We clean supermarkets, clinics and schools on contract, and hire machines out to smaller cleaning firms.
Night staff are hard to find, so we want an autonomous floor scrubber dryer that our own people can fill, empty and repair.

1. We need 300 a year. It is a middle-priced product: cost matters, but less than years of nightly use.
2. It scrubs a path 430 mm wide at up to 1.0 m/s, with at least 15 kg on the bristles until they are worn out.
3. It dries at least 50 mm more than it scrubs on each side, also in bends of 2 m radius.
4. It carries 20 l of clean water and takes up 20 l of dirty water.
5. It runs on 24 V at a rated power of 650 W, for 4 hours. Our 22 A chargers must refill it in 6 hours.
6. It passes doors 700 mm wide. Length is at most 850 mm, height with everything on it 1,100 mm, and empty mass 160 kg, for our tail lifts.
7. It climbs and descends 7% ramps with its water aboard.
8. Touching a person or a shelf must stop it without software. It must not drive off a step. An emergency stop, or taking off a side cover over wheels or brush, must cut the drives' power.
9. With a dead battery, one person can push it away. Its handle bears a pull of 200 N.
10. Daily care needs no tools: brush and debris come out, and the dirty tank can be wiped by hand.
11. It works indoors on wet floors, with detergent and grit.
12. The maker is a medium-sized equipment builder with machining, sheet-metal, welding, coating and assembly shops, and regular suppliers of castings, forgings, extrusions, mouldings, printed and formed plastics, rubber and electronics.

---

**Where the brush can go**

The door, the 850 mm length and the 430 mm path shape everything. I want two driven wheels near the rear and one swivel caster in front, so that the machine steers by the difference of two wheel speeds and turns almost on the spot. The brush must then lie between caster and wheels.

One disc of 430 mm is the obvious brush. With the wheels' inner faces at x = 186, its front edge would reach 327 mm ahead of my datum, while the caster sweeps back to 227. The caster would have to move forward by at least 100 mm, which uses up nearly all the length that the brief leaves. At a friction of 0.3 and 196 N, a disc also needs about 196 × 0.3 × 0.143 = 8.4 N m. A roller 100 mm thick and 430 long fits the gap, needs 196 × 0.3 × 0.05 = 2.9 N m, and sweeps grit up a rubber ramp into a drawer behind it. I take the roller.

A 200 W motor at 1,800 rpm gives 1.06 N m. A three-to-one toothed belt makes that 3.1 N m at 600 rpm after its losses, just above the need. The belt pulls 1.06 / 0.00955 = 111 N, or 7.4 N per mm on its 15 mm width; its lasting rating has to be confirmed with the supplier. On floors that grip harder than 0.3, the lift takes some load off the brush until the motor is back at its rated current.

The deck hangs on four parallel links, so the roller stays level over a 40 mm stroke: 30 to the floor and 10 for bending and wear. Two springs of about 1.25 N/mm press it down. With the bristles on the floor each is 49 mm short of its free length and gives 61 N; the deck's weight has to add about 75 N, which I will check on a scale. After 10 mm of wear, 97 + 75 = 172 N are left. Lifted, the springs push with 197 N; even with 100 N for the deck that stays under 300 N, and the self-locking screw actuator gives 500. Its pin runs in a slot, so the deck floats once it is down.

Deck, links and tray are stainless 304, since they live in detergent. At 300 a year, laser cutting and bending need no tooling.

**Wheels, frame and ramps**

A geared motor beside each wheel would take the room of the squeegee's arm, so I buy hub motors: 160 mm wheels, 10 N m rated, with brake, encoder and a release lever for pushing. With 180 kg on a 7% ramp, gravity takes 180 × 9.81 × 0.07 = 124 N and rolling about 35 N, together 6.4 N m per wheel. The bristles sweep to the rear, so their friction of up to 59 N pushes the machine forward and helps uphill, while the squeegee drags; the motors have 25 N m at their peak.

The frame is S235 plate, located by tabs in slots, welded and powder-coated. A tube frame would be lighter, but would need added plates for nearly every unit. The 10 mm floor gives M8 screws at least six turns of thread and keeps weight low. The 28 kg battery stands on it, 154 mm ahead of the axle, and outweighs 20 kg of dirty water whose middle lies 39 mm behind. Should the machine still rear up, two rollers 129 mm behind the axle and 12 mm off the floor catch it at 5 degrees. At the foot of a 7% ramp they come down by 9 mm, so 3 remain.

**Water and air**

Both tanks sit across the frame, the clean one above the battery and the dirty one above the blower. The clean tank measures about 422 × 171 × 292 mm inside, some 20.6 l after flutes and corners. They are rotomoulded polyethylene, which makes a closed hollow body from a cheap tool. The recovery tank has 6 mm walls instead of 4 and more flutes, because the blower can draw 12 kPa. Its neck is open over 314 × 117 mm for a hand and forearm. Such a long mouth sucks inward, so two acrylic pilots under its cover brace the long sides. I estimate that the rim still moves up to 3 mm on a gasket lap of 6.6, and that creep must be tested.

The squeegee has two curved rubber blades. The rear one spans 600 mm, since 550 would leave only about 30 mm outside the brush's path in a 2 m bend. A guide roller over each end reaches 20 mm further and takes the knocks from walls. The bar trails on an upright pivot and swings 11 degrees each way; beyond that its knob brackets would meet the rear panel. Blades about 290 mm behind the pivot follow a bend of 290 / sin 11° = 1.5 m. A second actuator lifts them by 12 × 352 / 103 = 41 mm before the machine reverses.

**Stopping in eleven millimetres**

Only the driven wheels brake. With a little over half the weight on them, a wet grip of 0.3 gives 1.66 m/s². From 1 m/s, with 20 ms of delay, that takes 0.32 m. A bumper with so much travel would make the machine about 1,040 mm long. So the steel bow gets 11 mm, and near anything it sees the machine creeps at 0.12 m/s. It then needs 2 mm to switch, 2.4 for the delay and 4.3 to brake: 8.7 mm. If the brush is still turning, its 59 N take 0.33 m/s² off the braking of 180 kg, and the stop needs 9.8 mm. Two inductive sensors cut the drive enable without software. At full speed, lidar, cameras and sonars have to do the guarding.

Two laser sensors meet the floor 0.54 m ahead of the caster and watch for steps, with four cliff sensors behind them. On a 7% descent, even without the brush's push, the stop from 1 m/s grows to 0.53 m, and the creeping stop needs nearly 12 mm. The controller therefore holds the machine to 0.7 m/s on ramps, and to 0.08 m/s near anything there, from a metre before each ramp on its map and wherever its inertial sensor reads a slope: against the brush's push, 0.7 m/s stops in 0.39 m, and creeping at 0.08 m/s in 8.6 mm.

**Skin, wiring and assembly**

Injection moulds for covers this large don't pay at 300 a year. I form them from ABS in hollow tools, with draft, round corners and routed openings. The two fixed top pieces are rotomoulded; small housings with awkward shapes are sintered in PA12. Only the port bezels, handle pod and eye lenses are injection-moulded.

The side covers and the upper rear cover hold on magnets. The stop button, a switch behind each lower side panel and the charging socket's pilot lie in series with the contactor's coil, so each cuts the power rail and drops the brakes. A 60 A fuse protects the main cores. Looms run along the left, and the battery slides out to the right. The brush hose flexes only in a free bow ahead of its clip.

After welding and coating come floor sensors, actuators and squeegee arm, then the brush deck, built aside and hung on its links. Hub motors, caster, blower, battery and electronics follow, then the tanks from above, bumper, top, front, console, handle, squeegee bar and last the covers on magnets.

**Against the brief**

Volume: every process suits 300 a year. Cost: not costed; parts and shop hours must be added up before release. Years of nightly use: not shown. 4 h a night make 1,460 h a year, and the makers of blower, hub motors, belt and battery must give lives to set against that. Path and speed: met, 430 mm and, with 160 mm wheels at 120 rpm, 1.0 m/s. Brush load: met by calculation, 17.5 kg when worn, up to a grip of about 0.4; on harsher floors the lift takes it below 15 kg. If the buyer has such floors, the brush motor must give more torque at a lower speed: at 600 rpm, 15 kg and a grip of 0.5 would take 147 × 0.5 × 0.05 × 62.8 = 231 W, and the whole machine over 650. Drying: 85 mm wider on each side when driving straight, met. In a 2 m bend the bar trails inward: its outer end runs on a radius of 1,979 + 300 = 2,279 mm and the brush's on 2,225, so 54 mm are left outside, and still 51 if the support wheels, 312 mm behind the pivot, steer the bar: met. Water: as drawn 20.6 l clean, and 20 l dirty up to where the float shuts. Mouldings 1% small each way would hold 3% less, so 20 l isn't certain: the first tanks must be measured, and the tools corrected if they fall short. The dirty tank's level sensor already responds at about 17 l. At the pump's full 0.5 l/min the clean water lasts only 40 minutes. Run time: met by calculation, to be tested. With 300 W for the blower, 140 for the brush, 60 for the wheels and 60 for the rest, 4 h take 2,240 Wh. But at a grip of 0.3 the roller alone takes 2.9 × 62.8 = 182 W before motor losses, and at a steady 650 W the 2,560 Wh of a 100 Ah battery would last only 3.9 h. I take 120 Ah, so that 4 h remain when a tenth is lost to age: 0.9 × 3,072 / 650 = 4.3 h. The bay is full, so the battery must keep to a case of 380 × 175 × 215 mm, or 14.3 l. At about 350 Wh/l its cells fill 8.8 l of that; the supplier must still confirm the fit. Power: the mean is 560 W on the loads above, but at a grip of 0.3 the others leave 230 W for the roller's 182. Belt, motor and driver must then reach 79% together, which their suppliers have to confirm. With every load at its rating it draws 41 A, about 1,050 W, so that limit is missed in short spells. The buyer must say whether a mean of 650 W will do. Charging: 120 Ah at 22 A takes 5.5 h, and whether the tail fits into the last half hour is to be tested.

Size: 730 long, 640 wide over the guide rollers and 963 high over the handle pod, within 850, 700 and 1,100: met. Mass: about 150 kg by estimate, to be weighed. Ramps: torque and clearance suffice; grip is to be tested. Stop on touch: met by calculation at creeping speed, on the level and on ramps, for what the front bumper meets, 47 to 139 mm above the floor; missed at 1 m/s and, on ramps, at 0.7, and missed for touches higher up, at the sides and at the rear, where nothing feels them. A safety-rated scanner has to slow the drives before contact, without software, and soft switching edges on front shell, sides, rear and squeegee, and switches on yielding guide rollers, which reach past the squeegee's ends, have to cut their enable, with enough give for the stop at the speed allowed there. Steps: to be tested on the level at 1 m/s and downhill at the 0.7 m/s that the controller allows there; at full speed downhill the brush's push would use up the last of the margin. Power cut by stop button and side panels: met. Pushing: the levers free the wheels, but lifts that lock themselves leave brush and squeegee down if the battery dies at work; the effort is to be tested. Handle: if one leg of the 22 × 2 tube took all 200 N, 200 × 284 / 577 = 98 MPa, against a yield of 235, met. Daily care: met. A side panel pulls off, two thumb screws free the roller and one the drawer, and basket and tank cover lift out, so that a forearm reaches the tank's floor, 340 mm below its 314 × 117 mm neck. Filling and emptying: met, by a 44 mm plug under the lid and a drain hose at the rear. Repair: to be tried with the buyer's people. Wet use: mostly stainless steel, coated steel and aluminium below, with gaskets and a splash hood over computer and controller board; sealing is to be tested.

The model that follows has no safety-rated scanner, switching edges or switching guide rollers yet, nor a brush motor for harsher floors. Next:

1. Fit scanner, switching edges and switching guide rollers, and test every stop; no release before that.
2. Have the supplier confirm 120 Ah in the battery's case, also before release.
3. Ask the buyer about harsh floors and peak power, also before release; until that is answered, both stand as missed.
4. Add up parts and shop hours, also before release.

design.py (build123d, millimetres) builds the pieces and their assembly, and ends with product, the parts list, where each made piece names the folder of its shop programs. Its other words: bodies: what moves as one, the first standing still; joins: how the copies of a body hold; joints: a tree, each at 0 in the pose drawn; stops: copies that meet at the end of a range; loops: pins that close a linkage; couples: gears, screws, belts and cables; rolls: how it runs on the floor; springs: their two ends; cables: drawn only; order: each copy with the way it comes from, and how far; show: about six seconds of the product at work; set: formed after fitting; along: threaded on before the wire is fixed; carries: the load of its use; yearly: how many are made in a year; spec: the ratings, loads, sizes and flows of such a product; drives: what moves each axis; tools: tool points with their payload. Part 1 of 5:

FILE: design.py
"""Autonomous floor scrubber dryer, 430 mm roller, 2 x 20 l. It drives toward -y; +x is its left side."""
import math
from functools import cache

from build123d import *

SIDES = (1, -1)  # left, right
BASE = (Align.CENTER, Align.CENTER, Align.MIN)
LEFT, RIGHT, REAR, FRONT, UP, DOWN = (1, 0, 0), (-1, 0, 0), (0, 1, 0), (0, -1, 0), (0, 0, 1), (0, 0, -1)
SUNK, PITCH = {3: 6.8, 4: 9, 5: 11.2}, {3: 0.5, 4: 0.7, 5: 0.8, 6: 1, 8: 1.25}
PILOT, CLINCH_HOLE, RIVET_HOLE = 3.4, 6.4, {4: 6, 5: 7}  # for a 4.2 tapping screw, an M5 self-clinching nut, and rivet nuts
CLEAR = {3: 3.4, 4: 4.5, 5: 5.5, 6: 6.6, 8: 9, 10: 11}  # ISO 273 medium
EDGE_BREAK = 0.3  # on the cut edges of long sheet pieces that a hand meets; short ones are tumbled

# ---- Skin
WALL, ROTO_WALL, GAP, BOND = 3, 4, 3, 0.15  # formed covers, rotomoulded bodies, seams, glue line
FRAME_X, FRAME_REAR, FRAME_TOP = 225, 223, 714  # outer faces of the frame
SEAM_Y, SEAM_LEAN = -195, 8  # the side seam at the front shell's lower edge
SHELL_LOW, BELT_Z = 154, 468.5  # lower edge of the front shell; seam between flank and side panel
SHELL_CROWN, SHELL_CORNER, FLARE = 850, 95, 1.5
SHELL_BAND = [(140, 252, -324), (236, 252, -324), (260, 244, -312)]  # z, half width, front
SHELL_ROWS = [(200, 248, -318), (330, 248, -317), (440, 248, -313), (550, 246, -303), (660, 241, -285), (730, 236, -270)]
COLLAR = [  # the bevel round the face: a point of its outer edge, and one of its inner edge
    ((0, -309, 485), (0, -296, 496)), ((60, -307, 485), (60, -293, 496)), ((115, -301, 486), (113, -286, 498)), ((158, -294, 489), (152, -278, 501)),
    ((190, -285, 497), (178, -267, 508)), ((208, -272, 511), (192, -256, 521)), ((219, -259, 535), (200, -245, 547)), ((226, -244, 572), (206, -231, 587)),
    ((231, -227, 612), (211, -216, 625)), ((235, -209, 639), (216, -201, 652)), ((239, -186, 656), (222, -179, 669)), ((242, -156, 662), (225, -151, 676)),
    ((243, -117, 662), (226, -113, 678)), ((244, -60, 662), (227, -60, 678))]
COLLAR_EDGE = [(0, 492), (60, 492), (113, 494), (153, 497), (182, 505), (197, 519), (205, 545), (211, 583), (216, 622), (221, 650), (226, 668), (227, 700)]  # x, z
DOCK_Z, DOCK_HALF, DOCK_BLOCK, DOCK_FLOOR, DOCK_STEP = (184, 230), 167, 72, -296, -311  # the low recess
DOCK_BOLT = (150, 216)
PORT, FRONT_PORT, SIDE_PORT = (52, 29), (76, 440), (-25, 430)  # oval; x, z; y, z
FACE_CROWN, FACE_CORNER = 700, 88
FACE_ROWS = [(470, 231, -294), (600, 227, -279), (730, 222, -256)]
FACE_Z = (484, 714)
WINDOW_Z, WINDOW_HALF, WINDOW_FLOOR = (499, 622), (132, 146), -229
WINDOW_FRONT, WINDOW_LEAN, WINDOW_T = -262, 11, 2
BROW = [(-275, 605), (-241, 688), (-262, 740)]  # y, z on the centre line
CAMERA_HALF, CAMERA_Z, SLOT_X = 52, 700, (64, 132)
EYE_X, EYE_Z, EYE, PUPIL, EYE_TILT, DOT_PITCH = 71.5, 556, (47, 75), (12, 33), 5, 5
FACE_SCREWS, STRIKER_D, STRIKER_T = [(s * 112, z) for s in SIDES for z in (522, 598)], 15, 2.5
PANEL_X, PANEL_LOW, PANEL_REAR, SKIRT_X, PANEL_T = 254, 41, 190, 264, 2.5
PANEL_BLOCKS = [(-118, 420), (165, 420), (27, 185), (150, 185)]  # y, z
FLANK_X, FLANK_CREASE, FLANK_TOP, FLANK_REAR, SCOOP_X = 250, (242, 662), 678, 230, 240
FLANK_BLOCKS = [(-25, 585), (-25, 640), (115, 625)]  # y, z
BLOCK_D, MAGNET_D, MAGNET_T, PEG_HOLE = 22, 20, 3, 6.5  # the side and rear covers pull off by hand
BLOCK_H, PANEL_BLOCK_H = [x - BOND - FRAME_X - MAGNET_T for x in (SCOOP_X - WALL, PANEL_X - PANEL_T)]
REAR_LOW, REAR_X, REAR_FIELD = 130, 253, 7.5  # the edge is level, and high enough for the lifted squeegee's yoke to swing under it
REAR_SCREWS = [(s * 204, z) for s in SIDES for z in (200, 440)]
REAR_COVER_Z, REAR_BLOCKS = (470, 606), [(-180, 540), (0, 540), (180, 540)]
PLATE_TOP, SEAL_T, SEAL_GAP = FRAME_TOP + 3, 2, 1.5  # flat foam gaskets are squeezed by a quarter
LID_LOW, LID_BELT, LID_SPLIT, LID_CROWN = PLATE_TOP + SEAL_GAP, 734, 758, 795
LID_HALF, LID_FRONT, LID_REAR, LID_CORNER, LID_BOW = 232, -278, 222, 100, 620
LID_TUCK, LID_SLOPE = (0.4, 0.85, 0.3), (0.84, 1.25, 1.7)  # run for each millimetre of height: side, front, rear
LID_SEAM, TONGUE_Y, TONGUE_HALF, HATCH_HALF, HATCH_REAR = 27, -66, 128, 168, 166
LID_SCREWS = [(s * x, y) for s in SIDES for x, y in ((185, -10), (175, -140))]
TOP_SCREWS = [(s * x, y) for s in SIDES for x, y in ((197, 60), (197, 150), (100, 190))]
HINGE_X, HINGE_Y, HINGE_Z, LEAF_Y, LEAF_Z, HINGE_PITCH, HINGE_FOOT, LID_OPEN = 85, -50, 780, -20, 774, 26, 756, 95
LID_BUFFERS = [(s * 204, 100) for s in SIDES]
LIDAR_Y, LIDAR_SEAT, LIDAR_TOP, GUARD_D, GUARD_T = -152, 776, 840, 84, 8
GUARD_POSTS, GUARD_SCREWS, LIDAR_SCREWS = [(21, 30), (-21, 30)], [(33, 0), (0, -33), (-33, 0)], [(19, -19), (-19, 19)]
BUMPER = [(260, -201), (260, -255), (228, -304), (0, -375)]  # the last is the apex of the bow's tangents
BUMPER_BOW, BUMPER_Z, BUMPER_T = 735, (47, 139), 3
HANDLE_X, HANDLE_Y, HANDLE_Z, HANDLE_FOOT, HANDLE_D, HANDLE_WALL, HANDLE_BENDS = 211, 281, 949, 665, 22, 2, (45, 62)
HANDLE_SCREWS, HANDLE_LEAD_Z = [(178, 690), (178, 640), (208, 626)], 735
POD = [(281, 963), (277, 962.8), (246, 930), (247, 914), (257, 902.7), (281, 902), (288, 902.5), (306, 962.3)]  # y, z
POD_HALF, POD_SCREW = (52, 68), (40, 930)
CONSOLE_AT, CONSOLE_TILT, CONSOLE_HALF, CONSOLE_SEAM, CONSOLE_DEEP, CONSOLE_HIGH, CONSOLE_T = (0, 196, 798), 36, 143, 116, 128, 53, 2
STOP_AT, KEY_AT, SCREEN_AT, SCREEN = (73, 33), (119, 35), (-38, 64), (165, 100)
CONSOLE_POSTS = [(s * 130, y) for s in SIDES for y in (13, 115)]
CONSOLE_SCREWS, MAST_SCREWS = [(s * 28, y) for s in SIDES for y in (68, 100)], [(s * 28, z) for s in SIDES for z in (635, 675)]
CONSOLE_LEADS, KEY_TURN = [(80, 95), (106, 95)], 45

# ---- Frame
FLOOR_Z, FLOOR_T, FRAME_T, REAR_T, BULKHEAD_Y, BULKHEAD_T = 169, 10, 5, 6, -176, 5
FLOOR_TOP, INNER_X, INNER_REAR = FLOOR_Z + FLOOR_T, FRAME_X - FRAME_T, FRAME_REAR - REAR_T
SHELF_TOP, SHELF_TILT = 404, 1.5  # at y = 0; the shelf and the tanks' floors fall to the rear
TAB_PLAY, FLOOR_TABS, REAR_TAB = 0.1, [(-215, -185), (70, 110)], (130, 170)  # tabs in slots locate the plates for welding
WALL_TABS, SHELF_TABS, BULKHEAD_TABS = [(250, 290), (540, 580)], [(-160, -130), (90, 130)], [(FLOOR_TOP, 200), (430, 460)]
PLATE_SCREW_Z, PLATE_FRONT_X = 698, 143

# ---- Running gear
WHEEL_X, WHEEL_Y, WHEEL_D, WHEEL_W, TYRE_T = 211, 76, 160, 50, 14
AXLE_D, AXLE_FLATS, BRACKET_X, BRACKET_T = 16, 13, 180, 8
BRACKET_SCREWS = [(x, WHEEL_Y + s * 38) for x in (124, 146) for s in SIDES]
CASTER_Y, CASTER_TRAIL, CASTER_D, CASTER_W, CASTER_H, CASTER_PITCH, CASTER_T = -276, 15, 50, 56, 74, 52, 4
CASTER_SCREWS = [(sx * CASTER_PITCH / 2, sy * CASTER_PITCH / 2) for sx in SIDES for sy in SIDES]
TIP_X, TIP_AT, TIP_LEG = 150, (205, 30), (140, 178)  # two rollers, 12 off the floor, catch the robot when it rears by 5 degrees
LEVER_L, LEVER_REST, LEVER_THROW = 112, 15, 20  # raised, the levers hold the brakes off, and the robot can be pushed without power
# The bumper's travel ends 2 before the front shell would touch. From 0.8 m ahead of anything that it sees, the robot slows to 0.12 m/s, on ramps to 0.08.
# The bumper switches after 2; with 20 ms of delay and a wet grip of 0.3 (1.66 m/s2), the drives stop in 7 more
GUIDE_X, GUIDE_Y, GUIDE_DEEP, GUIDE_PAD, SPRING_L, BUMPER_TRAVEL = 155, -278, 56, 8, 24, 11
GUIDE_Z, PAD_SCREW = sum(BUMPER_Z) / 2, 16  # the rods lie at the bow's middle height
GUIDE_SCREWS = [(GUIDE_X, GUIDE_Y + GUIDE_DEEP / 2 + s * 10) for s in SIDES]
BUMPER_SENSOR, BUMPER_FLAG_Y = (185, -268), -271  # the sensor looks down on an edge of the bumper's top
PIVOT_D, BUSH_D, BUSH_L, BUSH_FLANGE, PIVOT_PLAY, ARM_PLAY, LUG_T = 10, 12, 6, 1, 0.2, 1.25, 8

# ---- Brush deck, drawn lifted
BRUSH_Y, BRUSH_D, BRUSH_W, DECK_LIFT, DECK_STROKE = -130, 100, 430, 30, 40  # the bristles meet the floor after 30, and may bend and wear by 10
BRUSH_Z, CORE_X, DECK_X, DECK_T, HOOD_Y, HOOD_Z, HOOD_T = BRUSH_D / 2 + DECK_LIFT, 195, 217, 4, -188, 138, 2
DECK_LOW, HOPPER_Y, HOPPER_Z = 46, -14, 101  # the deck's lower edge; the back and the roof of the tray's housing
BELT_PITCH, BIG_TEETH, SMALL_TEETH, BELT_X, BELT_W, BELT_CENTRES, BELT_ANGLE = 3, 60, 20, 227, 15, 103.2, 31  # 330-3MGT-15
HOUSING_D, HOUSING_CIRCLE, HOUSING_SCREWS, MOTOR_CIRCLE, DRIVE_PIN = 40, 25, (90, 210, 330), 35, (6, 36, -9)  # the pin's diameter, length and place along the hub
DRIP_AT, TRAY_PEGS, TRAY_SCREW, GUARD_FEET = (-175, 125), [(-54, 72), (-36, 72)], (-45, 112), [(-122, 125), (-86.5, 66)]
IDLER_SCREWS, IDLER_PEGS, DECK_SPRING_AT = [(-192, 62), (-73, 118)], [(-192, 88), (-92, 134)], (55, -150)
SKIRT_T, SKIRT_LOW, SKIRT_TOP, SKIRT_SCREW_Z = 3, DECK_LIFT + 1, 61, 54  # the rubber edges close on the floor as the bristles bend
SKIRT_SCREW_X, SKIRT_SCREW_Y, FLAP_GAP = [100 * k for k in range(-2, 3)], (-172, -98), 4  # grit passes under the front flap
RAMP_TIP, RAMP_ANGLE, TRAY_LIP = (-101, SKIRT_LOW), 50, (-70, 64)  # the ramp runs 2 clear of the bristles, up to the tray's lip
LINK_L, LINK_X, LINK_Y, LINK_Z = 65, 110, -202, (85, 145)
DECK_PIN, DECK_ACTUATOR_L, EYE_W, PIN_D, PIN_HOLE, CLEVIS_T, DECK_FLOAT = (-211, 105), 165, 18, 8, 8.2, 4, 14

# ---- Squeegee
FRONT_ARC, REAR_ARC = (-542, 873), (-266, 630)  # centre on y, and the radius of the blade's front face
BLADE_X, BLADE_H, BLADE_T, CARRIER_X, CARRIER_LOW, CARRIER_T, CHEEK_T = 299, 60, 3, 283, 20, 8, 4
STRAP_X, STRAP_T, BLADE_SCREW_Z, BLADE_SCREW_X, SPIGOT_Y = 270, 4, 42, (-258, -129, 0, 129, 258), 349
ROLLER_AT, ROLLER_D, ROLLER_Z, ROLLER_H, ROLLER_HEAD = (279, 274), 82, 76, 23, 120
KNOB_AT, EAR_X, EAR_Y, EAR_Z, POST_TOP = (190, 326), (172, 208), 276, 127, 100
YOKE_Z, YOKE_T, PAD_T, KINGPIN_Y, SLOT_Y, SWING = 70, 5, 1, 60, 160, 11  # further, the knob brackets meet the rear panel
ARM_PIVOT, ARM_PIN, ARM_HALF, SQUEEGEE_ACTUATOR_L, SQUEEGEE_STROKE, ARM_FLOAT = (12, 104), (115, 104), 53, 195, (-3, 12), 8
SUPPORT_X, SUPPORT_Y, SUPPORT_D, BLADE_FOLD, SUPPORT_SET = 160, 372, 36, 4, 3  # the wheels carry once the blades have folded so far, and can be set up or down
SUPPORT_Z = SUPPORT_D / 2 + BLADE_FOLD

# ---- Water and air
TANK_X, TANK_TOP, SOLUTION_Y, RECOVERY_Y, FILL_TOP, NECK_TOP, RECOVERY_WALL = 216, 709, (-168, 13), (17, 213), 736, 750, 6
FILL_Y, FILL_D, FILL_NECK, FLUTE_X = -34, 44, 31, 70
MOUTH_X, MOUTH_Y, MOUTH_R = 157, (40, 157), 23  # the recovery tank's whole neck is open, for a hand and forearm
MOUTH_MIDDLE, BASKET_X, BASKET_W, BASKET_LOW, BASKET_T, HOOK_W = sum(MOUTH_Y) / 2, (0, 98), 100, 672, 1, 40
BLOWER_AT, PIPE_D, PIPE_Z, BOBBIN_H, EXHAUST_AT = (-98, 104), 40, (370, 722), 20, (-48, 186)
OUTLET_AT, OUTLET_Z, LOBE_R, OUTLET_HOLE = (186, 26), 397, 23, 50  # the solution tank's sump lies in a lobe that reaches back past the battery
LOW_LEVEL_AT, LEVEL_AT, INLET_AT, SOCKET_AT, REAR_PORT = (-90, 440), (75, 650), (134, 655), (145, 330), (-FLUTE_X, 540)
SUMP_AT, SUMP_Z, DRAIN_Z, DRAIN_HOLE, CUFF_AT, SHELF_HOLE, FOAM_T, FOAM_GIVE = (-170, 166), 386, 356, 44, (-125, 258, 660), 68, 4, 1
COLLAR_TUBE, GUTTER_Y = (20, 1.5, 25), 205  # spilt water leaves by the middle of the shelf's rear edge; the leads pass in raised collars
G1, G1_4 = (33.25, 2.309, 40), (13.16, 1.337, 19)  # ISO 228 ports: thread, pitch, and the hole for its boss

# ---- Electrics: centre, and width, height, depth
BATTERY, BATTERY_Y = (380, 175, 215), -78
BATTERY_SCREWS = [(sx * 201, BATTERY_Y + sy * 60) for sx in SIDES for sy in SIDES]
ON_BULKHEAD = {"Computer": ((-112, 385), (150, 104, 46)), "Traction driver": ((-106, 262), (130, 97, 32)), "Brush driver": ((126, 290), (90, 52, 28)),
               "Contactor": ((125, 220), (46, 50, 50)), "Converter": ((-100, 464), (70, 40, 24))}
ON_FLOOR = {"Branch fuses": ((92, -256), (56, 36, 32)), "Pump": ((138, 156), (86, 42, 50)), "Valve": ((166, 62), (34, 30, 56)), "Strainer": ((110, 80), (40, 24, 50))}
ON_WALL = {"Fuse box": ((160, 272), (60, 44, 40)), "Charge diode": ((165, 372), (44, 24, 16))}
ON_SIDE = {"Low level": (LOW_LEVEL_AT, (28, 22, 6)), "High level": (LEVEL_AT, (28, 22, 6)), "Cover switch": ((108, 420), (20, 14, 8))}
MAGNET_PAD = (54, 16, 8)  # each side panel carries its switch's coded magnet on a pad, 2.5 from the switch's face; it closes within 5
TAIL_D, TAIL_L, HOSE_D = 9, 16, 12  # for 8 mm hose
HOSE_CLIP = (238, 27, 217)  # from here to the drip bar the hose lies in the plane in which the deck moves
TAILS = {"Pump": [((s * 28, -21, 30), FRONT) for s in SIDES], "Valve": [((0, 15, 30), REAR), ((15, 9, 38), LEFT)], "Strainer": [((0, 12, 30), REAR), ((0, 0, 50), UP)]}
CLIFF_AT, CLIFF_Z = [(56, -286), (200, 186)], (150, 205)  # ahead of the caster and behind the wheels, looking down; in reverse the robot goes 0.3 m/s at most
EDGE_BEND, EDGE_TOE, EDGE_PITCH, EDGE_REACH, EDGE_SENSOR, EDGE_T = (203, -250), 7, 16, 27, (28, 20, 12), 2
EDGE_SCREWS, EDGE_HOLES = [(0, 9), (0, 23)], [(s * 9, 10 - EDGE_REACH) for s in SIDES]
BOARD_AT, BOARD, BOARD_T, BOARD_STAND = (105, 385), (180, 110), 1.6, 10
BOARD_HOLES = [(sx * (BOARD[0] / 2 - 5), sy * (BOARD[1] / 2 - 5)) for sx in SIDES for sy in SIDES] + [(0, sy * (BOARD[1] / 2 - 5)) for sy in SIDES]
PLUGS = {"power": (20, -43), "blower": (60, -43), "deck lift": (-18, -44), "logic": (-46, -43), "contactor": (-66, -43), "squeegee lift": (80, -8), "pump": (80, 14), "valve": (80, 28),
         "computer": (-81, 8), "drivers": (-81, -9), "eyes": (-81, 26), "solution level": (-66, 46), "recovery level": (-51, 46), "left bumper": (-36, 46), "right bumper": (-21, 46), "pod": (-8, 27),
         "sonar 1": (16, 46), "sonar 2": (33, 46), "sonar 3": (50, 46), "sonar 4": (67, 46), "sonar 5": (37, 33), "left cover": (-81, -25), "right cover": (-81, -37), "pilot": (-66, -14),
         "cliff 1": (28, 20), "cliff 2": (28, 0), "cliff 3": (44, 20), "cliff 4": (44, 0), "edge 1": (-38, 29), "edge 2": (-24, 29)}
EYE_BOARD, EYE_BOARD_Z = (240, 100), 560
SHIELD_Z, SHIELD_X, SHIELD_DEEP, SHIELD_T, SHIELD_FLANGE = (330, 491), 205, 58, 1.5, 24
SHIELD_SCREWS, CAMERA_SCREWS = [(x, SHIELD_Z[1] + 15) for x in (-180, -60, 60, 180)], [(-35, 669), (105, 669)]
CAMERA_SEAT, CAMERA_TILT = (-227, 693), 30  # pitched down, the cameras see the floor from 0.35 m ahead of the bumper
CAMERAS = {"Depth camera": ((0, 12), (96, 24, 24), 12), "Drop sensor": ((98, 13), (44, 12, 15), 9.5)}  # on the seat; the last is the lenses' height
PANES, PANE_T, PANE_LAP = {"Depth camera": (94, 22), "Drop sensor": (58, 16)}, 2, 2.5  # each stands 1 ahead of its camera
CUT_OUT, BOOT_T = (-24, 61, -24, 24), 10  # the floor's openings for the actuators
LOOM_SLOT, LOOM_AT, FLOOR_LEADS = (126, 26), (203, 262), [(85, -208), (85, 26), (-85, 26)]
WALL_LEADS = [(s * FLUTE_X, 650) for s in SIDES]


def sin(a):
    return math.sin(math.radians(a))


def cos(a):
    return math.cos(math.radians(a))


def tan(a):
    return math.tan(math.radians(a))


def seam(z):
    return SEAM_Y + (z - SHELL_LOW) * tan(SEAM_LEAN)


def both(points):
    """Each point, and its twin on the other side."""
    return [(s * p[0], *p[1:]) for s in SIDES for p in points]


def ring(radius, angles, centre=(0, 0)):
    return [(centre[0] + radius * cos(a), centre[1] + radius * sin(a)) for a in angles]


def across(y):
    """The upright plane at y, sketched in x and z. It looks forward."""
    return Plane.XZ.offset(-y)


def along(x):
    """The upright plane at x, sketched in y and z. It looks to the left."""
    return Plane.YZ.offset(x)


def level(z):
    return Plane.XY.offset(z)


def room(x0, x1, y0, y1, z0, z1):
    return Solid.make_box(x1 - x0, y1 - y0, z1 - z0, Plane((x0, y0, z0)))


def outline(points, radius=0, plane=Plane.XY):
    """A closed outline with rounded corners; a point may carry a radius of its own."""
    corners, edges = [], []
    for a, b, c in zip(points[-1:] + points, points, points[1:] + points[:1]):
        r, here = b[2] if len(b) > 2 else radius, Vector(*b[:2])
        u, v = [(Vector(*p[:2]) - here).normalized() for p in (a, c)]
        half = u.get_angle(v) / 2
        corners.append([here + u * (r / tan(half)), here + (u + v).normalized() * (r / sin(half) - r), here + v * (r / tan(half))] if r else [here])
    for this, following in zip(corners, corners[1:] + corners[:1]):
        if len(this) > 1:
            edges.append(Edge.make_three_point_arc(*this))
        edges.append(Edge.make_line(this[-1], following[0]))
    return plane * Wire(edges)


def oblong(x0, x1, y0, y1):
    return [(x0, y0), (x1, y0), (x1, y1), (x0, y1)]


def inset(points, by):
    """The counter-clockwise polygon with every side moved in."""
    out = []
    for a, b, c in zip(points[-1:] + points, points, points[1:] + points[:1]):
        u, v = (Vector(*b) - Vector(*a)).normalized(), (Vector(*c) - Vector(*b)).normalized()
        out.append((b[0] - (u.Y + v.Y) * by / (1 + u.dot(v)), b[1] + (u.X + v.X) * by / (1 + u.dot(v))))
    return out


def prism(wire, way):
    return Solid.extrude(Face(wire), way)


def ruled(*wires):
    return Solid.make_loft(list(wires), ruled=True)


def rounded(body, radius, pick, least=8):
    """The body with those of its sharp edges rounded whose box is picked."""
    body = body.solid()
    sides = {edge: [f.normal_at(edge @ 0.5) for f in body.faces() if edge in f.edges()] for edge in body.edges() if pick(edge.bounding_box())}
    return body.fillet(radius, [edge for edge, normals in sides.items() if normals[0].get_angle(normals[-1]) > least])


def deburred(sheet, t, by):
    """A sheet piece, t thick, with the edges of its outline and its long slots broken on both faces."""
    sheet = sheet.solid()
    kept = [edge for face in sheet.faces() for hole in face.inner_wires() if hole.length < 20 * t for edge in hole.edges()]
    kept += [edge for edge in sheet.edges().filter_by(GeomType.LINE) if abs(edge.length - t) < 0.01]
    sides = {edge: [f.normal_at(edge @ 0.5) for f in sheet.faces() if edge in f.edges()] for edge in sheet.edges() if edge not in kept}
    return sheet.chamfer(by, None, [edge for edge, normals in sides.items() if normals[0].get_angle(normals[-1]) > 60]) if by else sheet


def grown(solid, by):
    return solid.offset_3d(None, by, kind=Kind.ARC) if by else solid


def shape(points, radius=0, mode=Mode.ADD):
    """Sketches a polygon with rounded corners."""
    face = Face(outline(points, radius))
    add(face if face.normal_at().Z > 0 else -face, mode=mode)


def folded(points, t, radius=None):
    """Sketches a bent sheet's section: the points run along one face, and the metal lies to their left."""
    ways = [(Vector(*b[:2]) - Vector(*a[:2])).normalized() for a, b in zip(points, points[1:])]
    face, back = [], []
    for p, u, v in zip(points, ways[:1] + ways, ways + ways[-1:]):
        r, turn, k = p[2] if len(p) > 2 else radius or t, u.cross(v).Z, t / (1 + u.dot(v))
        face.append((*p[:2], r + t * (turn > 0) if abs(turn) > 1e-9 else 0))
        back.append((p[0] - (u.Y + v.Y) * k, p[1] + (u.X + v.X) * k, r + t * (turn < 0) if abs(turn) > 1e-9 else 0))
    shape(face + back[::-1])


def symmetric(half):
    """An outline from its half on the +x side."""
    return half + [(-p[0], *p[1:]) for p in half[::-1] if p[0]]


def spun(profile, mode=Mode.ADD):
    """Revolves a profile of radius and height about z."""
    revolve(Face(outline(profile, plane=Plane.XZ)), Axis.Z, mode=mode)


def at(point, way=(0, 0, 1), x=None):
    """The place of a copy whose z axis points that way."""
    return Location(Plane(point, x_dir=x, z_dir=way))


def bore(d, points, way, depth, mode=Mode.SUBTRACT):
    """Round holes, or with Mode.ADD round bosses, from these points along that way."""
    add([Solid.make_cylinder(d / 2, depth, Plane(p, z_dir=way)) for p in points], mode=mode)


def sink(size, points, way, depth):
    """Holes for ISO 10642 countersunk screws."""
    bore(CLEAR[size], points, way, depth)
    add([Solid.make_cone(SUNK[size] / 2, CLEAR[size] / 2, (SUNK[size] - CLEAR[size]) / 2, Plane(p, z_dir=way)) for p in points], mode=Mode.SUBTRACT)


def ears(unit):
    """The two fixing holes of a bought unit."""
    (x, y), (w, h, d) = unit
    return [(x + s * (w / 2 + 7), y) for s in SIDES]


def holes(d, points):
    with Locations(*points):
        Circle(d / 2, mode=Mode.SUBTRACT)


def slots(*boxes, mode=Mode.SUBTRACT):
    """Sketches the slots for tabs, each tab given from and to, both ways."""
    for box in boxes:
        shape(inset(oblong(*box), -TAB_PLAY), mode=mode)


def twins(x0, x1, *rest):
    return [(x0, x1, *rest), (-x1, -x0, *rest)]


def plan(z, half, front, crown, corner, rear, flare=0, heel=0):
    """A level section of the body: a bowed front, round corners, straight sides."""
    cx = half - corner
    bow = math.degrees(math.asin(cx / (crown - corner)))
    cy = front + crown - (crown - corner) * cos(bow)
    a, b, c = [(cx + corner * sin(t), cy - corner * cos(t)) for t in (bow, (bow + 90 - flare) / 2, 90 - flare)]
    wide = c[0] + (rear - c[1]) * tan(flare)
    d, e, f = (wide, rear - heel), (wide - heel * (1 - cos(45)), rear - heel * (1 - cos(45))), (wide - heel, rear)
    at = lambda p, s=1: (s * p[0], p[1], z)
    heels = [[Edge.make_three_point_arc(*[at(p, s) for p in (d, e, f)[::s]])] if heel else [] for s in SIDES]
    return Wire([Edge.make_three_point_arc(at(a, -1), (0, front, z), at(a)), Edge.make_three_point_arc(at(a), at(b), at(c)), Edge.make_line(at(c), at(d)), *heels[0],
                 Edge.make_line(at(f), at(f, -1)), *heels[1], Edge.make_line(at(d, -1), at(c, -1)), Edge.make_three_point_arc(at(c, -1), at(b, -1), at(a, -1))])


def seam_side(way):
    """All that lies ahead of the side seam (-1), or behind it (1)."""
    return prism(outline([(seam(0) + way * GAP / 2, 0), (way * 500, 0), (way * 500, 900), (seam(900) + way * GAP / 2, 900)], plane=along(-400)), (800, 0, 0))


MOTOR_AT = (BRUSH_Y + BELT_CENTRES * cos(BELT_ANGLE), BRUSH_Z + BELT_CENTRES * sin(BELT_ANGLE))
LINK_ANGLE = math.degrees(math.asin(DECK_LIFT / 2 / LINK_L))
LINK_SWING = LINK_ANGLE + math.degrees(math.asin((DECK_STROKE - DECK_LIFT / 2) / LINK_L))
LINK_ROOTS = [(LINK_Y - LINK_L * cos(LINK_ANGLE), z - DECK_LIFT / 2) for z in LINK_Z]
DECK_HANGER, ARM_HANGER = (DECK_PIN[0], DECK_PIN[1] + DECK_ACTUATOR_L), (ARM_PIN[0], ARM_PIN[1] + SQUEEGEE_ACTUATOR_L)
ARM_Z, CARRIER_TOP = YOKE_Z + YOKE_T + PAD_T + PIVOT_PLAY, BLADE_H + CARRIER_T
BOBBINS = ring(60, (0, 120, 240), BLOWER_AT)
CONSOLE, WINDOW = Location(CONSOLE_AT, (-CONSOLE_TILT, 0, 0)), Location((0, WINDOW_FRONT, EYE_Z), (-WINDOW_LEAN, 0, 0))
SHELF, CAMERA = Location((0, 0, SHELF_TOP), (-SHELF_TILT, 0, 0)), Location((0, *CAMERA_SEAT), (CAMERA_TILT, 0, 0))
EDGE_SLOPE = Location((0, 0, -EDGE_T), (EDGE_PITCH, 0, 0))
EDGES = [Location((s * EDGE_BEND[0], EDGE_BEND[1], FLOOR_Z), (0, 0, s * EDGE_TOE)) for s in SIDES]
ARM_HANGER_X = ARM_HALF - 4 - BUSH_FLANGE - ARM_PLAY  # outer face
LINK_TAB, ARM_TAB, TIP_TAB = [(y, y + 24) for y in (LINK_ROOTS[0][0] + 3, ARM_PIVOT[0] - 2, TIP_LEG[0] + 7)]
FRONT_CLEVIS_TAB, REAR_CLEVIS_TAB, HOOD_TAB = [(v, v + 24) for v in (DECK_HANGER[1], ARM_HANGER[0] - 12, LINK_Z[0])]
FORK = EYE_W / 2 + 0.5 + CLEVIS_T  # outer face of a clevis
HINGE_WALL, LID_LEADS = TONGUE_Y - GAP / 2, [((0, LIDAR_Y, LIDAR_SEAT), DOWN), ((0, BULKHEAD_Y - 18, LID_LOW), UP)]


# ---------------------------------------------------------------- Covers
def collar(wall):
    """All that lies under the bevel round the face."""
    rows = [[Vector(s * p[0], p[1], p[2]) for p in pair] for s, pair in [(-1, r) for r in COLLAR[:0:-1]] + [(1, r) for r in COLLAR]]
    middle = [(a + b) / 2 for a, b in rows]
    steps = [0]
    for a, b in zip(middle, middle[1:]):
        steps.append(steps[-1] + (b - a).length ** 0.5)
    path = Edge.make_spline(middle, parameters=steps)
    outer, inner = [], []
    for (a, b), m in zip(rows, middle):
        sink = (b - a).cross(path.tangent_at(m)).normalized() * wall
        outer.append(a - (b - a) * 0.7 + sink)
        inner.append(b + (b - a) * 0.3 + sink)
    foot = [Vector(p.X * 1.15, p.Y * 1.15, 120) for p in outer]
    head = [Vector(p.X * 0.97, p.Y * 0.9, 760) for p in inner]
    return ruled(*[Wire([Edge.make_spline(r, parameters=steps), Edge.make_line(r[-1], r[0])]) for r in (foot, outer, inner, head)])


def dock_pocket(x0, x1, floor, less=0):
    rim = inset(oblong(x0, x1, *DOCK_Z), less)
    return ruled(outline(inset(rim, -29 * tan(4)), 7 + 29 * tan(4), across(-345)), outline(inset(rim, (floor + 316) * tan(4)), 7 - (floor + 316) * tan(4), across(floor)))


@cache
def shell_body(wall=0):
    section = lambda z, half, front: plan(z, half - wall, front + wall, SHELL_CROWN - wall, SHELL_CORNER - wall, -85 + wall, FLARE)
    band = ruled(*[section(z - wall / 4, half, front) for z, half, front in SHELL_BAND])
    main = Solid.make_loft([section(*row) for row in SHELL_ROWS])
    pockets = [dock_pocket(DOCK_BLOCK, DOCK_HALF, DOCK_FLOOR), dock_pocket(-DOCK_HALF, -DOCK_BLOCK, DOCK_FLOOR),
               dock_pocket(-DOCK_HALF + 30, DOCK_HALF - 30, DOCK_STEP, 0.4)]
    body = (main & collar(wall)).fuse(band).cut(*[grown(rounded(p, 2, lambda box: box.min.Y > -320), wall * 1.04) for p in pockets])
    return rounded(body, 5 - wall, lambda box: box.max.Y < -295 and 170 < box.min.Z and box.max.Z < 240 and max(box.max.X, -box.min.X) < 180, 50)


def collar_trim():
    edge = Edge.make_spline([(x, -340, z) for x, z in [(-x, z) for x, z in COLLAR_EDGE[:0:-1]] + COLLAR_EDGE])
    return Wire([edge, Edge.make_line(edge @ 1, edge @ 0)])


@cache
def make_front_shell():
    skin = shell_body() & room(-300, 300, -400, 0, SHELL_LOW, FLANK_TOP + 4) & seam_side(-1)
    hollow = shell_body(WALL)
    with BuildPart() as p:
        add(skin)
        add(hollow, mode=Mode.SUBTRACT)
        add(prism(collar_trim(), (0, 260, 0)), mode=Mode.SUBTRACT)
        with BuildSketch(across(-280)):
            with Locations(*both([FRONT_PORT])):
                SlotOverall(*PORT)
            with Locations(*both([DOCK_BOLT])):
                Circle(CLEAR[6] / 2)
        extrude(amount=50, mode=Mode.SUBTRACT)
    return p.part


def window_rim():
    (low, high), (narrow, wide) = WINDOW_Z, WINDOW_HALF
    return [(-narrow, low), (narrow, low), (wide, high), (-wide, high)]


def window_recess():
    return ruled(outline(inset(window_rim(), -1.5), 14, across(-310)), outline(inset(window_rim(), 2.5), 10, across(WINDOW_FLOOR)))


def brow(by=0):
    """All that lies ahead of the V groove in the brow, with both its facets moved back."""
    axis = Axis((0, BROW[1][0] + FACE_CROWN, 0), (0, 0, 1))
    return Solid.revolve(Face(outline(inset(BROW + [(-330, BROW[2][1]), (-330, BROW[0][1])], -by), plane=along(0))).rotate(axis, -20), 40, axis)


@cache
def face_body(wall=0):
    body = Solid.make_loft([plan(z, half - wall, front + wall * 1.01, FACE_CROWN - wall, FACE_CORNER - wall, -85 + wall, FLARE) for z, half, front in FACE_ROWS])
    cheeks = ruled(*[outline(symmetric([(half - 13, 590), (half + 11, 760)]), plane=across(y)) for half, y in ((180, -340), (136, -210))])
    return body.cut(grown(window_recess(), wall), grown(brow() & cheeks, wall))


def camera_slots():
    return oblong(-CAMERA_HALF, CAMERA_HALF, CAMERA_Z - 12, CAMERA_Z + 22), oblong(*SLOT_X, CAMERA_Z - 9, CAMERA_Z + 10)


@cache
def make_face_surround():
    skin = face_body() & room(-300, 300, -400, 0, *FACE_Z) & seam_side(-1)
    hollow = rounded(face_body(WALL), 1.1, lambda box: box.max.Y < -235 and 490 < box.min.Z and box.max.Z < 630 and box.max.X < 156 and box.min.X > -156, 50)
    with BuildPart() as p:
        add(skin)
        add(hollow, mode=Mode.SUBTRACT)
        with BuildSketch(across(-215)):
            for rim in camera_slots():
                shape(rim, 3.5)
            with Locations(*FACE_SCREWS):
                Circle(CLEAR[4] / 2)
            with Locations((0, EYE_Z)):
                Circle(10)  # the eyes' lead
        extrude(amount=60, mode=Mode.SUBTRACT)
    return p.part


def pane_place(name):
    """The middle of a pane's front face, with z toward its camera."""
    (x, y), (w, h, d), lens = CAMERAS[name]
    return CAMERA * Pos(x, y - h / 2 - 1 - PANE_T, lens) * Rot(-90, 0, 0)


def pane(name):
    with BuildPart() as p:
        with BuildSketch():
            RectangleRounded(*PANES[name], 2)
        extrude(amount=PANE_T)
    return p.part


def make_camera_window():
    return pane("Depth camera")


def make_sensor_window():
    return pane("Drop sensor")


@cache
def make_camera_frame():
    """Bonded behind the brow: a sloping reveal leads from each slot to its pane, which is bonded into a rebate."""
    inside, top = [brow(WALL + 0.08), brow(WALL + 1) & room(-150, 150, -300, 0, 600, BROW[1][1] + 4)], LID_LOW - 0.5  # room for a bead of sealant along the groove
    with BuildPart() as p:
        with BuildSketch(across(-224)):
            shape(oblong(-CAMERA_HALF - 5, SLOT_X[1] + 4, CAMERA_Z - 16, top), 2)
        extrude(amount=30)
        with BuildSketch(across(-224)):
            shape(oblong(-CAMERA_HALF - 5, SLOT_X[1] + 4, CAMERA_Z - 16, CAMERA_Z - 7), 2)
        extrude(amount=-3)  # a rib backs the groove, which runs deeper toward the side
        add(inside, mode=Mode.SUBTRACT)
        for (name, (w, h)), slot in zip(PANES.items(), camera_slots()):
            seat, (x0, z0), (x1, z1) = pane_place(name), *slot[::2]
            rim = lambda by, z: outline(inset(oblong(-w / 2, w / 2, -h / 2, h / 2), by), 2, level(z)).moved(seat)
            mouth = [seat.inverse() * Pos(x, BROW[1][0] + WALL - (z - BROW[1][1]) * 0.4 + ((x0 + x1) / 2) ** 2 / 2 / FACE_CROWN - 3, z) for x in (x0, x1) for z in (z0 - 1, min(z1, top - 3))]
            xs, ys, zs = zip(*[m.position for m in mouth])
            add(ruled(rim(PANE_LAP, 0), outline(oblong(min(xs), max(xs), min(ys), max(ys)), 3, level(min(zs))).moved(seat)), mode=Mode.SUBTRACT)
            add(ruled(rim(-0.2, 0), rim(-0.2, PANE_T)), mode=Mode.SUBTRACT)
            add(room(-w / 2 - 2.5, w / 2 + 2.5, -40, 40, PANE_T, 40).moved(seat), mode=Mode.SUBTRACT)
    return p.part


def slab(points, wall, x0=200):
    """The convex body behind a counter-clockwise outline in x and z, along the robot's side."""
    return prism(outline(inset(points, wall), plane=across(400)), (0, -800, 0))


def sloped(rows, wall):
    """A convex body through outlines in y and z, at rising x, less a wall."""
    body = ruled(*[outline(points, plane=along(x)) for x, points in rows])
    for face in body.faces() if wall else ():
        body = body.split(Plane(face.center(), z_dir=face.normal_at()).offset(-wall), Keep.BOTTOM)
    return body


@cache
def panel_body(wall=0):
    """The left side panel: a bevelled face with its skirt."""
    low, high, foot = 0, 500, FRAME_X - 15
    edge = lambda ahead, behind: [(seam(low) + GAP / 2 - ahead, low), (PANEL_REAR + behind, low), (PANEL_REAR + behind, high), (seam(high) + GAP / 2 - ahead, high)]
    tray = sloped([(foot, edge(3, 3)), (PANEL_X + 10, edge(-1, -1))], wall)
    bevel = sloped([(foot, [(-380, low), (300, low), (300, high), (-350, high)]), (PANEL_X, [(-160, low), (300, low), (300, high), (-137, high)])], wall)
    top = slab([(foot, low), (PANEL_X + 10, low), (PANEL_X + 10, 447), (foot, 501)], wall)
    skirt = sloped([(PANEL_X - 10, [(-180, low), (223, low), (223, 152), (-138, 152)]), (SKIRT_X, [(-144, low), (147, low), (147, 114), (-110, 114)])], wall)
    return rounded((tray & top & bevel).fuse(skirt & tray), 5 - wall, lambda box: box.max.X > FRAME_X + 15, 20)


def panel_relief():
    """Lets the panel pass the bumper's end."""
    return oblong(-230, BUMPER[0][1] + 1.5, 20, SHELL_LOW - 4)


def magnet_seat():
    (y, z), (w, h, t) = ON_SIDE["Cover switch"][0], MAGNET_PAD
    return outline(inset(oblong(y - w / 2, y + w / 2, z - h / 2, z + h / 2), -1), 6, along(PANEL_X - PANEL_T))


def make_magnet_pad():
    """Bonded into its seat in the side panel."""
    with BuildPart() as p:
        with BuildSketch():
            RectangleRounded(*MAGNET_PAD[:2], 5)
            holes(4, ears(((0, 0), ON_SIDE["Cover switch"][1])))
        extrude(amount=MAGNET_PAD[2])
    return p.part


@cache
def make_side_panel():
    skin = panel_body() & room(FRAME_X + BOND, 300, -300, 300, PANEL_LOW, BELT_Z - GAP / 2)
    hollow = panel_body(WALL + 0.1)
    with BuildPart() as p:
        add(skin)
        add(hollow, mode=Mode.SUBTRACT)
        with BuildSketch(along(FRAME_X)):
            with Locations(SIDE_PORT):
                SlotOverall(*PORT)
            shape(panel_relief(), 6)
        extrude(amount=40, mode=Mode.SUBTRACT)
        bore(BLOCK_D + 2, [(PANEL_X - PANEL_T, y, z) for y, z in PANEL_BLOCKS], RIGHT, 2)  # seats for the blocks and the magnet's pad
        add(prism(magnet_seat(), (-2, 0, 0)), mode=Mode.SUBTRACT)
    return p.part


@cache
def flank_body(wall=0):
    """The left flank: bevels above and below, and a shallow scoop."""
    foot, (x, z) = FRAME_X - 15, FLANK_CREASE
    side = slab([(foot, 430), (FLANK_X - 20, 452), (FLANK_X, 487), (FLANK_X - 1, 560), (x, z), (foot, z + x - foot)], wall)
    edge = lambda by: [(seam(400) + GAP / 2 + by, 400), (FLANK_REAR + 4 - by, 400), (FLANK_REAR - 2 - by, 720), (seam(720) + GAP / 2 + by, 720)]
    ends = sloped([(foot - 5, edge(0)), (FLANK_X + 10, edge(2))], wall)
    scoop = ruled(outline(inset([(-50, 568), (132, 592), (186, 720), (-50, 720)], -wall / 5), 14, along(SCOOP_X - wall)),
                  outline(inset([(-190, 514), (156, 566), (221, 730), (-190, 730)], -wall / 5), 30, along(FLANK_X + 3 - wall)))
    return rounded(side & ends, 6 - wall, lambda box: box.max.X > FRAME_X, 20).cut(scoop)


@cache
def make_flank():
    skin = flank_body() & room(FRAME_X + BOND, 300, -300, 300, BELT_Z + GAP / 2, 700)
    hollow = flank_body(WALL)
    with BuildPart() as p:
        add(skin)
        add(hollow, mode=Mode.SUBTRACT)
    return p.part


def mirrored(piece):
    with BuildPart() as p:
        add(piece.mirror(Plane.YZ))
    return p.part


def make_side_panel_right():
    return mirrored(make_side_panel())


def make_flank_right():
    return mirrored(make_flank())


@cache
def top_body(wall=0, low=LID_LOW):
    """The whole top: a tucked-in foot, a belt edge, a broad bevel and a dome."""
    def section(z, runs):
        side, front, rear = [abs(r) * (z - LID_BELT) * (1 if r > 0 else -1) + wall * math.hypot(1, r) for r in runs]
        return plan(z, LID_HALF - side, LID_FRONT + front, LID_BOW - front, LID_CORNER - (side + front) * (0.3 if z > LID_BELT else 0.5), LID_REAR - rear, heel=12 - wall)
    tuck = [-r for r in LID_TUCK]
    foot = ruled(section(low + wall, tuck), section(LID_CROWN + 10, tuck))
    bevel = ruled(section(LID_LOW - 20, LID_SLOPE), section(LID_CROWN + 5, LID_SLOPE))
    crest = LID_CROWN - wall
    arch = Wire([Edge.make_three_point_arc((-300, -20, crest - 42), (0, -20, crest), (300, -20, crest - 42)),
                 *Wire.make_polygon([(300, -20, crest - 42), (300, -20, 600), (-300, -20, 600), (-300, -20, crest - 42)], close=False).edges()])
    axis = Axis((0, -20, LID_CROWN - 2200), (1, 0, 0))
    body = rounded(foot & bevel & Solid.revolve(Face(arch).rotate(axis, -10), 20, axis), 12 - wall, lambda box: box.min.Z > LID_BELT + 10)
    return rounded(body, 6 - wall, lambda box: LID_BELT - 4 < box.min.Z and box.max.Z < LID_BELT + 6)


def tongue(by=0, front=TONGUE_Y):
    """The plan of the tank lid's front edge, and all behind it."""
    half = [(TONGUE_HALF - 8, front), (TONGUE_HALF + 4, LID_SEAM), (300, LID_SEAM), (300, 300)]
    return inset(half + [(-x, y) for x, y in half[::-1]], by)


@cache
def front_lid_body(wall=0):
    notch = grown(prism(outline(tongue(-GAP / 2), 12, level(690)), (0, 0, 130)), wall)
    seat = ruled(outline([(-52, -250), (52, -250), (44, -98), (-44, -98)], 10, level(LIDAR_SEAT)), outline([(-74, -272), (74, -272), (66, -76), (-66, -76)], 32, level(LIDAR_SEAT + 24)))
    ribs = [ruled(outline(oblong(x - 22, x + 22, -215, -95), 18, level(LID_LOW - 2)), outline(oblong(x - 12, x + 12, -205, -105), 8, level(LID_LOW + 8))) for x in (-105, 105)]
    pocket = ruled(outline(oblong(-60, 60, -242, -208), 10, level(LID_LOW - 2)), outline(oblong(-54, 54, -234, -212), 5, level(LID_LOW + 10)))  # for the depth camera
    return rounded(top_body(wall).cut(notch, *[grown(s, wall) for s in (seat, pocket, *ribs)]), 2, lambda box: box.min.Y > HINGE_WALL - 6, 40)


@cache
def rear_top_body(wall=0):
    hatch = prism(outline(oblong(-HATCH_HALF - wall, HATCH_HALF + wall, -50, HATCH_REAR + wall), 20 + wall, level(690)), (0, 0, 130))
    grip = ruled(outline(oblong(-40, 40, 120, 260), 10, level(LID_SPLIT - 13)), outline(oblong(-70, 70, 120, 260), 10, level(LID_SPLIT + 5)))  # fingers under the tank lid
    return (top_body(wall) & room(-300, 300, LID_SEAM + GAP / 2 + wall, 300, 700, LID_SPLIT - wall)).cut(hatch, grown(grip, wall))


def tank_lid_outline():
    return outline(tongue(GAP / 2, TONGUE_Y + 8), 9, level(LID_SPLIT + GAP))


@cache
def make_tank_lid():
    skin = top_body() & prism(tank_lid_outline(), (0, 0, 60))
    hollow = top_body(WALL)
    with BuildPart() as p:
        add(skin)
        add(hollow, mode=Mode.SUBTRACT)
    return p.part


def lidar_points(points, z):
    return [(x, LIDAR_Y + y, z) for x, y in points]


def hinge_points(y, z):
    return [(s * HINGE_X + k * HINGE_PITCH / 2, y, z) for s in SIDES for k in SIDES]


@cache
def make_front_lid():
    skin, hollow = front_lid_body(), front_lid_body(ROTO_WALL)
    with BuildPart() as p:
        add(skin)
        add(hollow, mode=Mode.SUBTRACT)
        bore(RIVET_HOLE[5], [(x, y, LID_LOW) for x, y in LID_SCREWS], UP, 8)  # rivet nuts
        bore(RIVET_HOLE[4], lidar_points(GUARD_SCREWS, LIDAR_SEAT), DOWN, 8)
        bore(RIVET_HOLE[4], hinge_points(HINGE_WALL, HINGE_FOOT), FRONT, 8)
        for point, way in LID_LEADS:
            bore(14, [point], way, 8)  # the lidar's lead
    return p.part

@cache
def make_rear_top():
    skin, hollow = rear_top_body(), rear_top_body(ROTO_WALL)
    with BuildPart() as p:
        add(skin)
        add(hollow, mode=Mode.SUBTRACT)
        bore(RIVET_HOLE[5], [(x, y, LID_LOW) for x, y in TOP_SCREWS], UP, 8)  # rivet nuts
        bore(5, [(x, y, LID_SPLIT) for x, y in LID_BUFFERS], DOWN, 8)
    return p.part


@cache
def rear_panel_body(wall=0):
    """The lower rear panel: it wraps round both corners, and has a raised field."""
    half, back = REAR_X - wall, FRAME_REAR + WALL - wall
    wrap = prism(outline(symmetric([(half + 1, 170, 0), (half, back, 16 - wall)]), plane=level(70)), (0, 0, 430))
    top = prism(outline(inset(symmetric([(PANEL_X + 10, 60), (PANEL_X + 10, 447), (FRAME_X - 15, 501)]), wall), plane=across(300)), (0, -200, 0))
    field = ruled(*[outline(inset(oblong(-180, 180, 215, 395), by + wall * 0.3), 30 - by, across(back + up)) for by, up in ((-12, -2), (2, REAR_FIELD))])
    return (wrap & top).fuse(field)


@cache
def make_rear_panel():
    skin = rear_panel_body() & room(-300, 300, PANEL_REAR + GAP + 0.5, 300, REAR_LOW, BELT_Z - GAP / 2)
    hollow = rear_panel_body(WALL)
    with BuildPart() as p:
        add(skin)
        add(hollow, mode=Mode.SUBTRACT)
        with BuildSketch(across(FRAME_REAR + 20)):
            shape(oblong(SOCKET_AT[0] - 21, SOCKET_AT[0] + 21, SOCKET_AT[1] - 12, SOCKET_AT[1] + 12), 4)
            with Locations((SUMP_AT[0], DRAIN_Z)):
                Circle(DRAIN_HOLE / 2)
            with Locations(*REAR_SCREWS):
                Circle(CLEAR[6] / 2)
        extrude(amount=22, mode=Mode.SUBTRACT)
    return p.part


REAR_COVER_Y = FRAME_REAR + MAGNET_T + BLOCK_H + BOND + WALL


def rear_cover_body(wall=0):
    rim = oblong(-FRAME_X + 3, FRAME_X - 3, *REAR_COVER_Z)
    return ruled(*[outline(inset(rim, wall * 1.16 + 0.58 * (y - FRAME_REAR)), 22 - wall - 0.58 * (y - FRAME_REAR), across(y)) for y in (FRAME_REAR - 12, REAR_COVER_Y - wall)])


def make_rear_cover():
    skin, hollow = rear_cover_body() & room(-300, 300, FRAME_REAR + BOND, 300, 400, 700), rear_cover_body(WALL)
    with BuildPart() as p:
        add(skin)
        add(hollow, mode=Mode.SUBTRACT)
        with BuildSketch(across(REAR_COVER_Y)):
            with Locations(REAR_PORT):
                SlotOverall(*PORT)
        extrude(amount=WALL, mode=Mode.SUBTRACT)
    return p.part


def turned_from(profile):
    with BuildPart() as p:
        spun(profile)
    return p.part


def magnet_block(height):
    """Bonded to its cover while that stands on the frame; the head of the magnet's screw is the peg that locates it."""
    with BuildPart() as p:
        Cylinder(BLOCK_D / 2, height, align=BASE)
        bore(3, [(0, 0, 0)], UP, min(height, 12))
    return p.part


def make_cover_block():
    return magnet_block(BLOCK_H)


def make_panel_block():
    return magnet_block(PANEL_BLOCK_H)


@cache
def make_shell_block():
    """Bonded between the front shell and the face surround."""
    inside, outside = shell_body(WALL + BOND), face_body(-0.1)
    with BuildPart() as p:
        with BuildSketch(along(215)):
            shape(oblong(-190, -158, 495, 565), 6)
            shape(oblong(-180, -168, 507, 553), 3, Mode.SUBTRACT)
        extrude(amount=40)
        add(inside, mode=Mode.INTERSECT)
        add(outside, mode=Mode.SUBTRACT)
    return p.part


def make_shell_block_right():
    return mirrored(make_shell_block())


def make_hinge_block():
    """Bonded under the tank lid's dome."""
    dome = top_body(WALL + 0.1)
    with BuildPart() as p:
        with BuildSketch(level(LEAF_Z)):
            with Locations((HINGE_X, LEAF_Y)):
                RectangleRounded(44, 28, 4)
        extrude(amount=25)
        add(dome, mode=Mode.INTERSECT)
        bore(PILOT, hinge_points(LEAF_Y, LEAF_Z)[:2], UP, 11.5)
    return p.part


BEZEL_DEEP, BEZEL_LIP = 12, 4


def make_bezel():
    """The rim of an oval sensor port, bonded into its cover."""
    with BuildPart() as p:
        with BuildSketch(level(-BEZEL_DEEP)):
            SlotOverall(PORT[0] - 0.2, PORT[1] - 0.2)
        extrude(amount=BEZEL_DEEP, taper=0.6)
        with BuildSketch(level(-BEZEL_DEEP)):
            SlotOverall(PORT[0] - 5, PORT[1] - 5)
        extrude(amount=BEZEL_DEEP - BEZEL_LIP, taper=0.6, mode=Mode.SUBTRACT)
        with BuildSketch():
            SlotOverall(PORT[0] - 5, PORT[1] - 5)
        extrude(amount=1.5 - BEZEL_LIP, mode=Mode.SUBTRACT)
        with BuildSketch():
            SlotOverall(PORT[0] - 8, PORT[1] - 8)
        extrude(amount=-BEZEL_LIP, mode=Mode.SUBTRACT)
    return p.part


# The window and the eyes are drawn upright, the window's middle at the origin and y toward the rear.
def behind_window(depth):
    return Solid.make_cylinder(FACE_CROWN - depth, 300, Plane((0, FACE_CROWN, -150), x_dir=REAR))


def behind_board():
    return room(-200, 200, WINDOW_FLOOR - BOARD_T - 0.5, 0, 400, 700).moved(WINDOW.inverse())


def eye(size, by=0, draft=0, side=1):
    """An eye's outline, drawn back from ahead of the window."""
    rim = lambda y, more: outline(inset(oblong(-size[0] / 2, size[0] / 2, -size[1] / 2, size[1] / 2), -more), size[0] * 0.36 + more, across(y))
    return ruled(rim(-2, by), rim(48, by + 50 * tan(draft))).moved(Pos(side * EYE_X, 0) * Rot(0, side * EYE_TILT, 0))


def make_window():
    rim = [(x, z + 1.5 - EYE_Z) for x, z in inset(window_rim(), 2.6)]
    edge = lambda depth: outline([(x * (FACE_CROWN - depth) / (FACE_CROWN - 14), z) for x, z in rim], 11, across(depth))  # square to the bent sheet
    with BuildPart() as p:
        add(behind_window(0).cut(behind_window(WINDOW_T)) & ruled(edge(-5), edge(25)))
        add([eye(EYE, 0.3, side=s) for s in SIDES], mode=Mode.SUBTRACT)
    return p.part


RIB_Y = WINDOW_FLOOR - BOARD_T - STRIKER_T


def make_window_rib():
    """Bonded behind the window, whose magnets hold on the strikers: a suction cup pulls it off and lays the face screws bare."""
    (x, low), (x, high) = FACE_SCREWS[:2]
    glass = behind_window(WINDOW_T + 0.05).moved(WINDOW)
    with BuildPart() as p:
        with BuildSketch(across(RIB_Y)):
            with Locations((x, (low + high) / 2)):
                SlotCenterToCenter(high - low, STRIKER_D, rotation=90)
                SlotCenterToCenter(high - low - 30, 9, rotation=90, mode=Mode.SUBTRACT)
        extrude(amount=35)
        add(glass, mode=Mode.INTERSECT)
        bore(10.3, [(x, RIB_Y, low), (x, RIB_Y, high)], FRONT, MAGNET_T)
    return p.part


def make_window_rib_right():
    return mirrored(make_window_rib())


def pupil_place(side=1):
    """On the window's face, z pointing in."""
    turn = math.degrees(math.asin(EYE_X / FACE_CROWN))
    return Pos(side * EYE_X, FACE_CROWN * (1 - cos(turn))) * Rot(0, 0, side * turn) * Rot(0, side * EYE_TILT, 0) * Rot(-90, 0, 0)


def behind_pupil(depth):
    return room(-30, 30, -40, 40, depth, 60).moved(pupil_place())


def make_pupil():
    """Cut from the window's dark sheet, and bonded into the lens's blind pocket, where it masks the light."""
    with BuildPart() as p:
        with BuildSketch():
            RectangleRounded(*PUPIL, PUPIL[0] * 0.36)
        extrude(amount=WINDOW_T)
    return p.part


def lens_hollow():
    floor = eye(PUPIL, 2.3).cut(behind_pupil(2 * WINDOW_T))
    return (eye(EYE, -2) & behind_window(WINDOW_T)).fuse(eye(EYE, 0.8, 1) & behind_window(2 * WINDOW_T + 0.1)).cut(floor)


@cache
def make_eye_lens():
    """An opal cup over the eye board's lamps: its dotted face lies flush in the window, and its rim is bonded to it all round."""
    away = lambda x, z, w, h: math.hypot(max(abs(x) - w * 0.14, 0), max(abs(z) - h / 2 + w * 0.36, 0)) - w * 0.36
    grid = [((i + 0.5) * DOT_PITCH, k * DOT_PITCH) for i in range(-5, 5) for k in range(-7, 8)]
    dots = [Solid.make_cylinder(1.5, 12, Plane((x, -2, z), z_dir=REAR)).moved(Pos(EYE_X, 0) * Rot(0, EYE_TILT, 0)) for x, z in grid if away(x, z, *EYE) < -3 and away(x, z, *PUPIL) > 3]
    dimples = Compound(dots).cut(behind_window(0.5))
    with BuildPart() as p:
        add([eye(EYE) & behind_window(0), eye(EYE, 2.8, 1) & behind_window(WINDOW_T + 0.1)])
        add([lens_hollow(), eye(PUPIL, 0.3).cut(behind_pupil(WINDOW_T + 0.1)), behind_board(), *dimples.solids()], mode=Mode.SUBTRACT)
    return p.part


def make_eye_lens_right():
    return mirrored(make_eye_lens())

# ---------------------------------------------------------------- Frame: one weldment; but for the band under the lid
def make_floor():
    with BuildPart() as p:
        with BuildSketch(level(FLOOR_Z)):
            shape(symmetric([(INNER_X, INNER_REAR), (INNER_X, -226), (200, -278, 10), (170, -298, 10), (40, -312, 20)]))
            for box in [(-FRAME_X, FRAME_X, *span) for span in FLOOR_TABS] + twins(*REAR_TAB, INNER_REAR, FRAME_REAR):
                shape(oblong(*box))
            slots(*twins(LINK_X - LUG_T, LINK_X, *LINK_TAB), *twins(ARM_HANGER_X - LUG_T, ARM_HANGER_X, *ARM_TAB), *twins(TIP_X, TIP_X + LUG_T, *TIP_TAB))
            holes(8, both(BRACKET_SCREWS) + BATTERY_SCREWS)
            holes(6, BOBBINS)
            holes(4, [p for unit in ON_FLOOR.values() for p in ears(unit)] + [tuple((edge * Pos(p)).position)[:2] for edge in EDGES for p in EDGE_SCREWS])
            holes(CLEAR[8], both(GUIDE_SCREWS))
            holes(8.5, both([BUMPER_SENSOR]))
            holes(18.5, both(CLIFF_AT))
            holes(14, [(0, CASTER_Y)])  # vents the caster post
            holes(44, [EXHAUST_AT])
            holes(28, [(0, GUTTER_Y - 14)])  # the shelf's drain hose
            for y in (DECK_PIN[0], ARM_PIN[0]):
                shape([(x, y + v) for x, v in oblong(*CUT_OUT)], 8, Mode.SUBTRACT)  # the actuators go in from below
            holes(24, FLOOR_LEADS)
        extrude(amount=FLOOR_T)
    return p.part
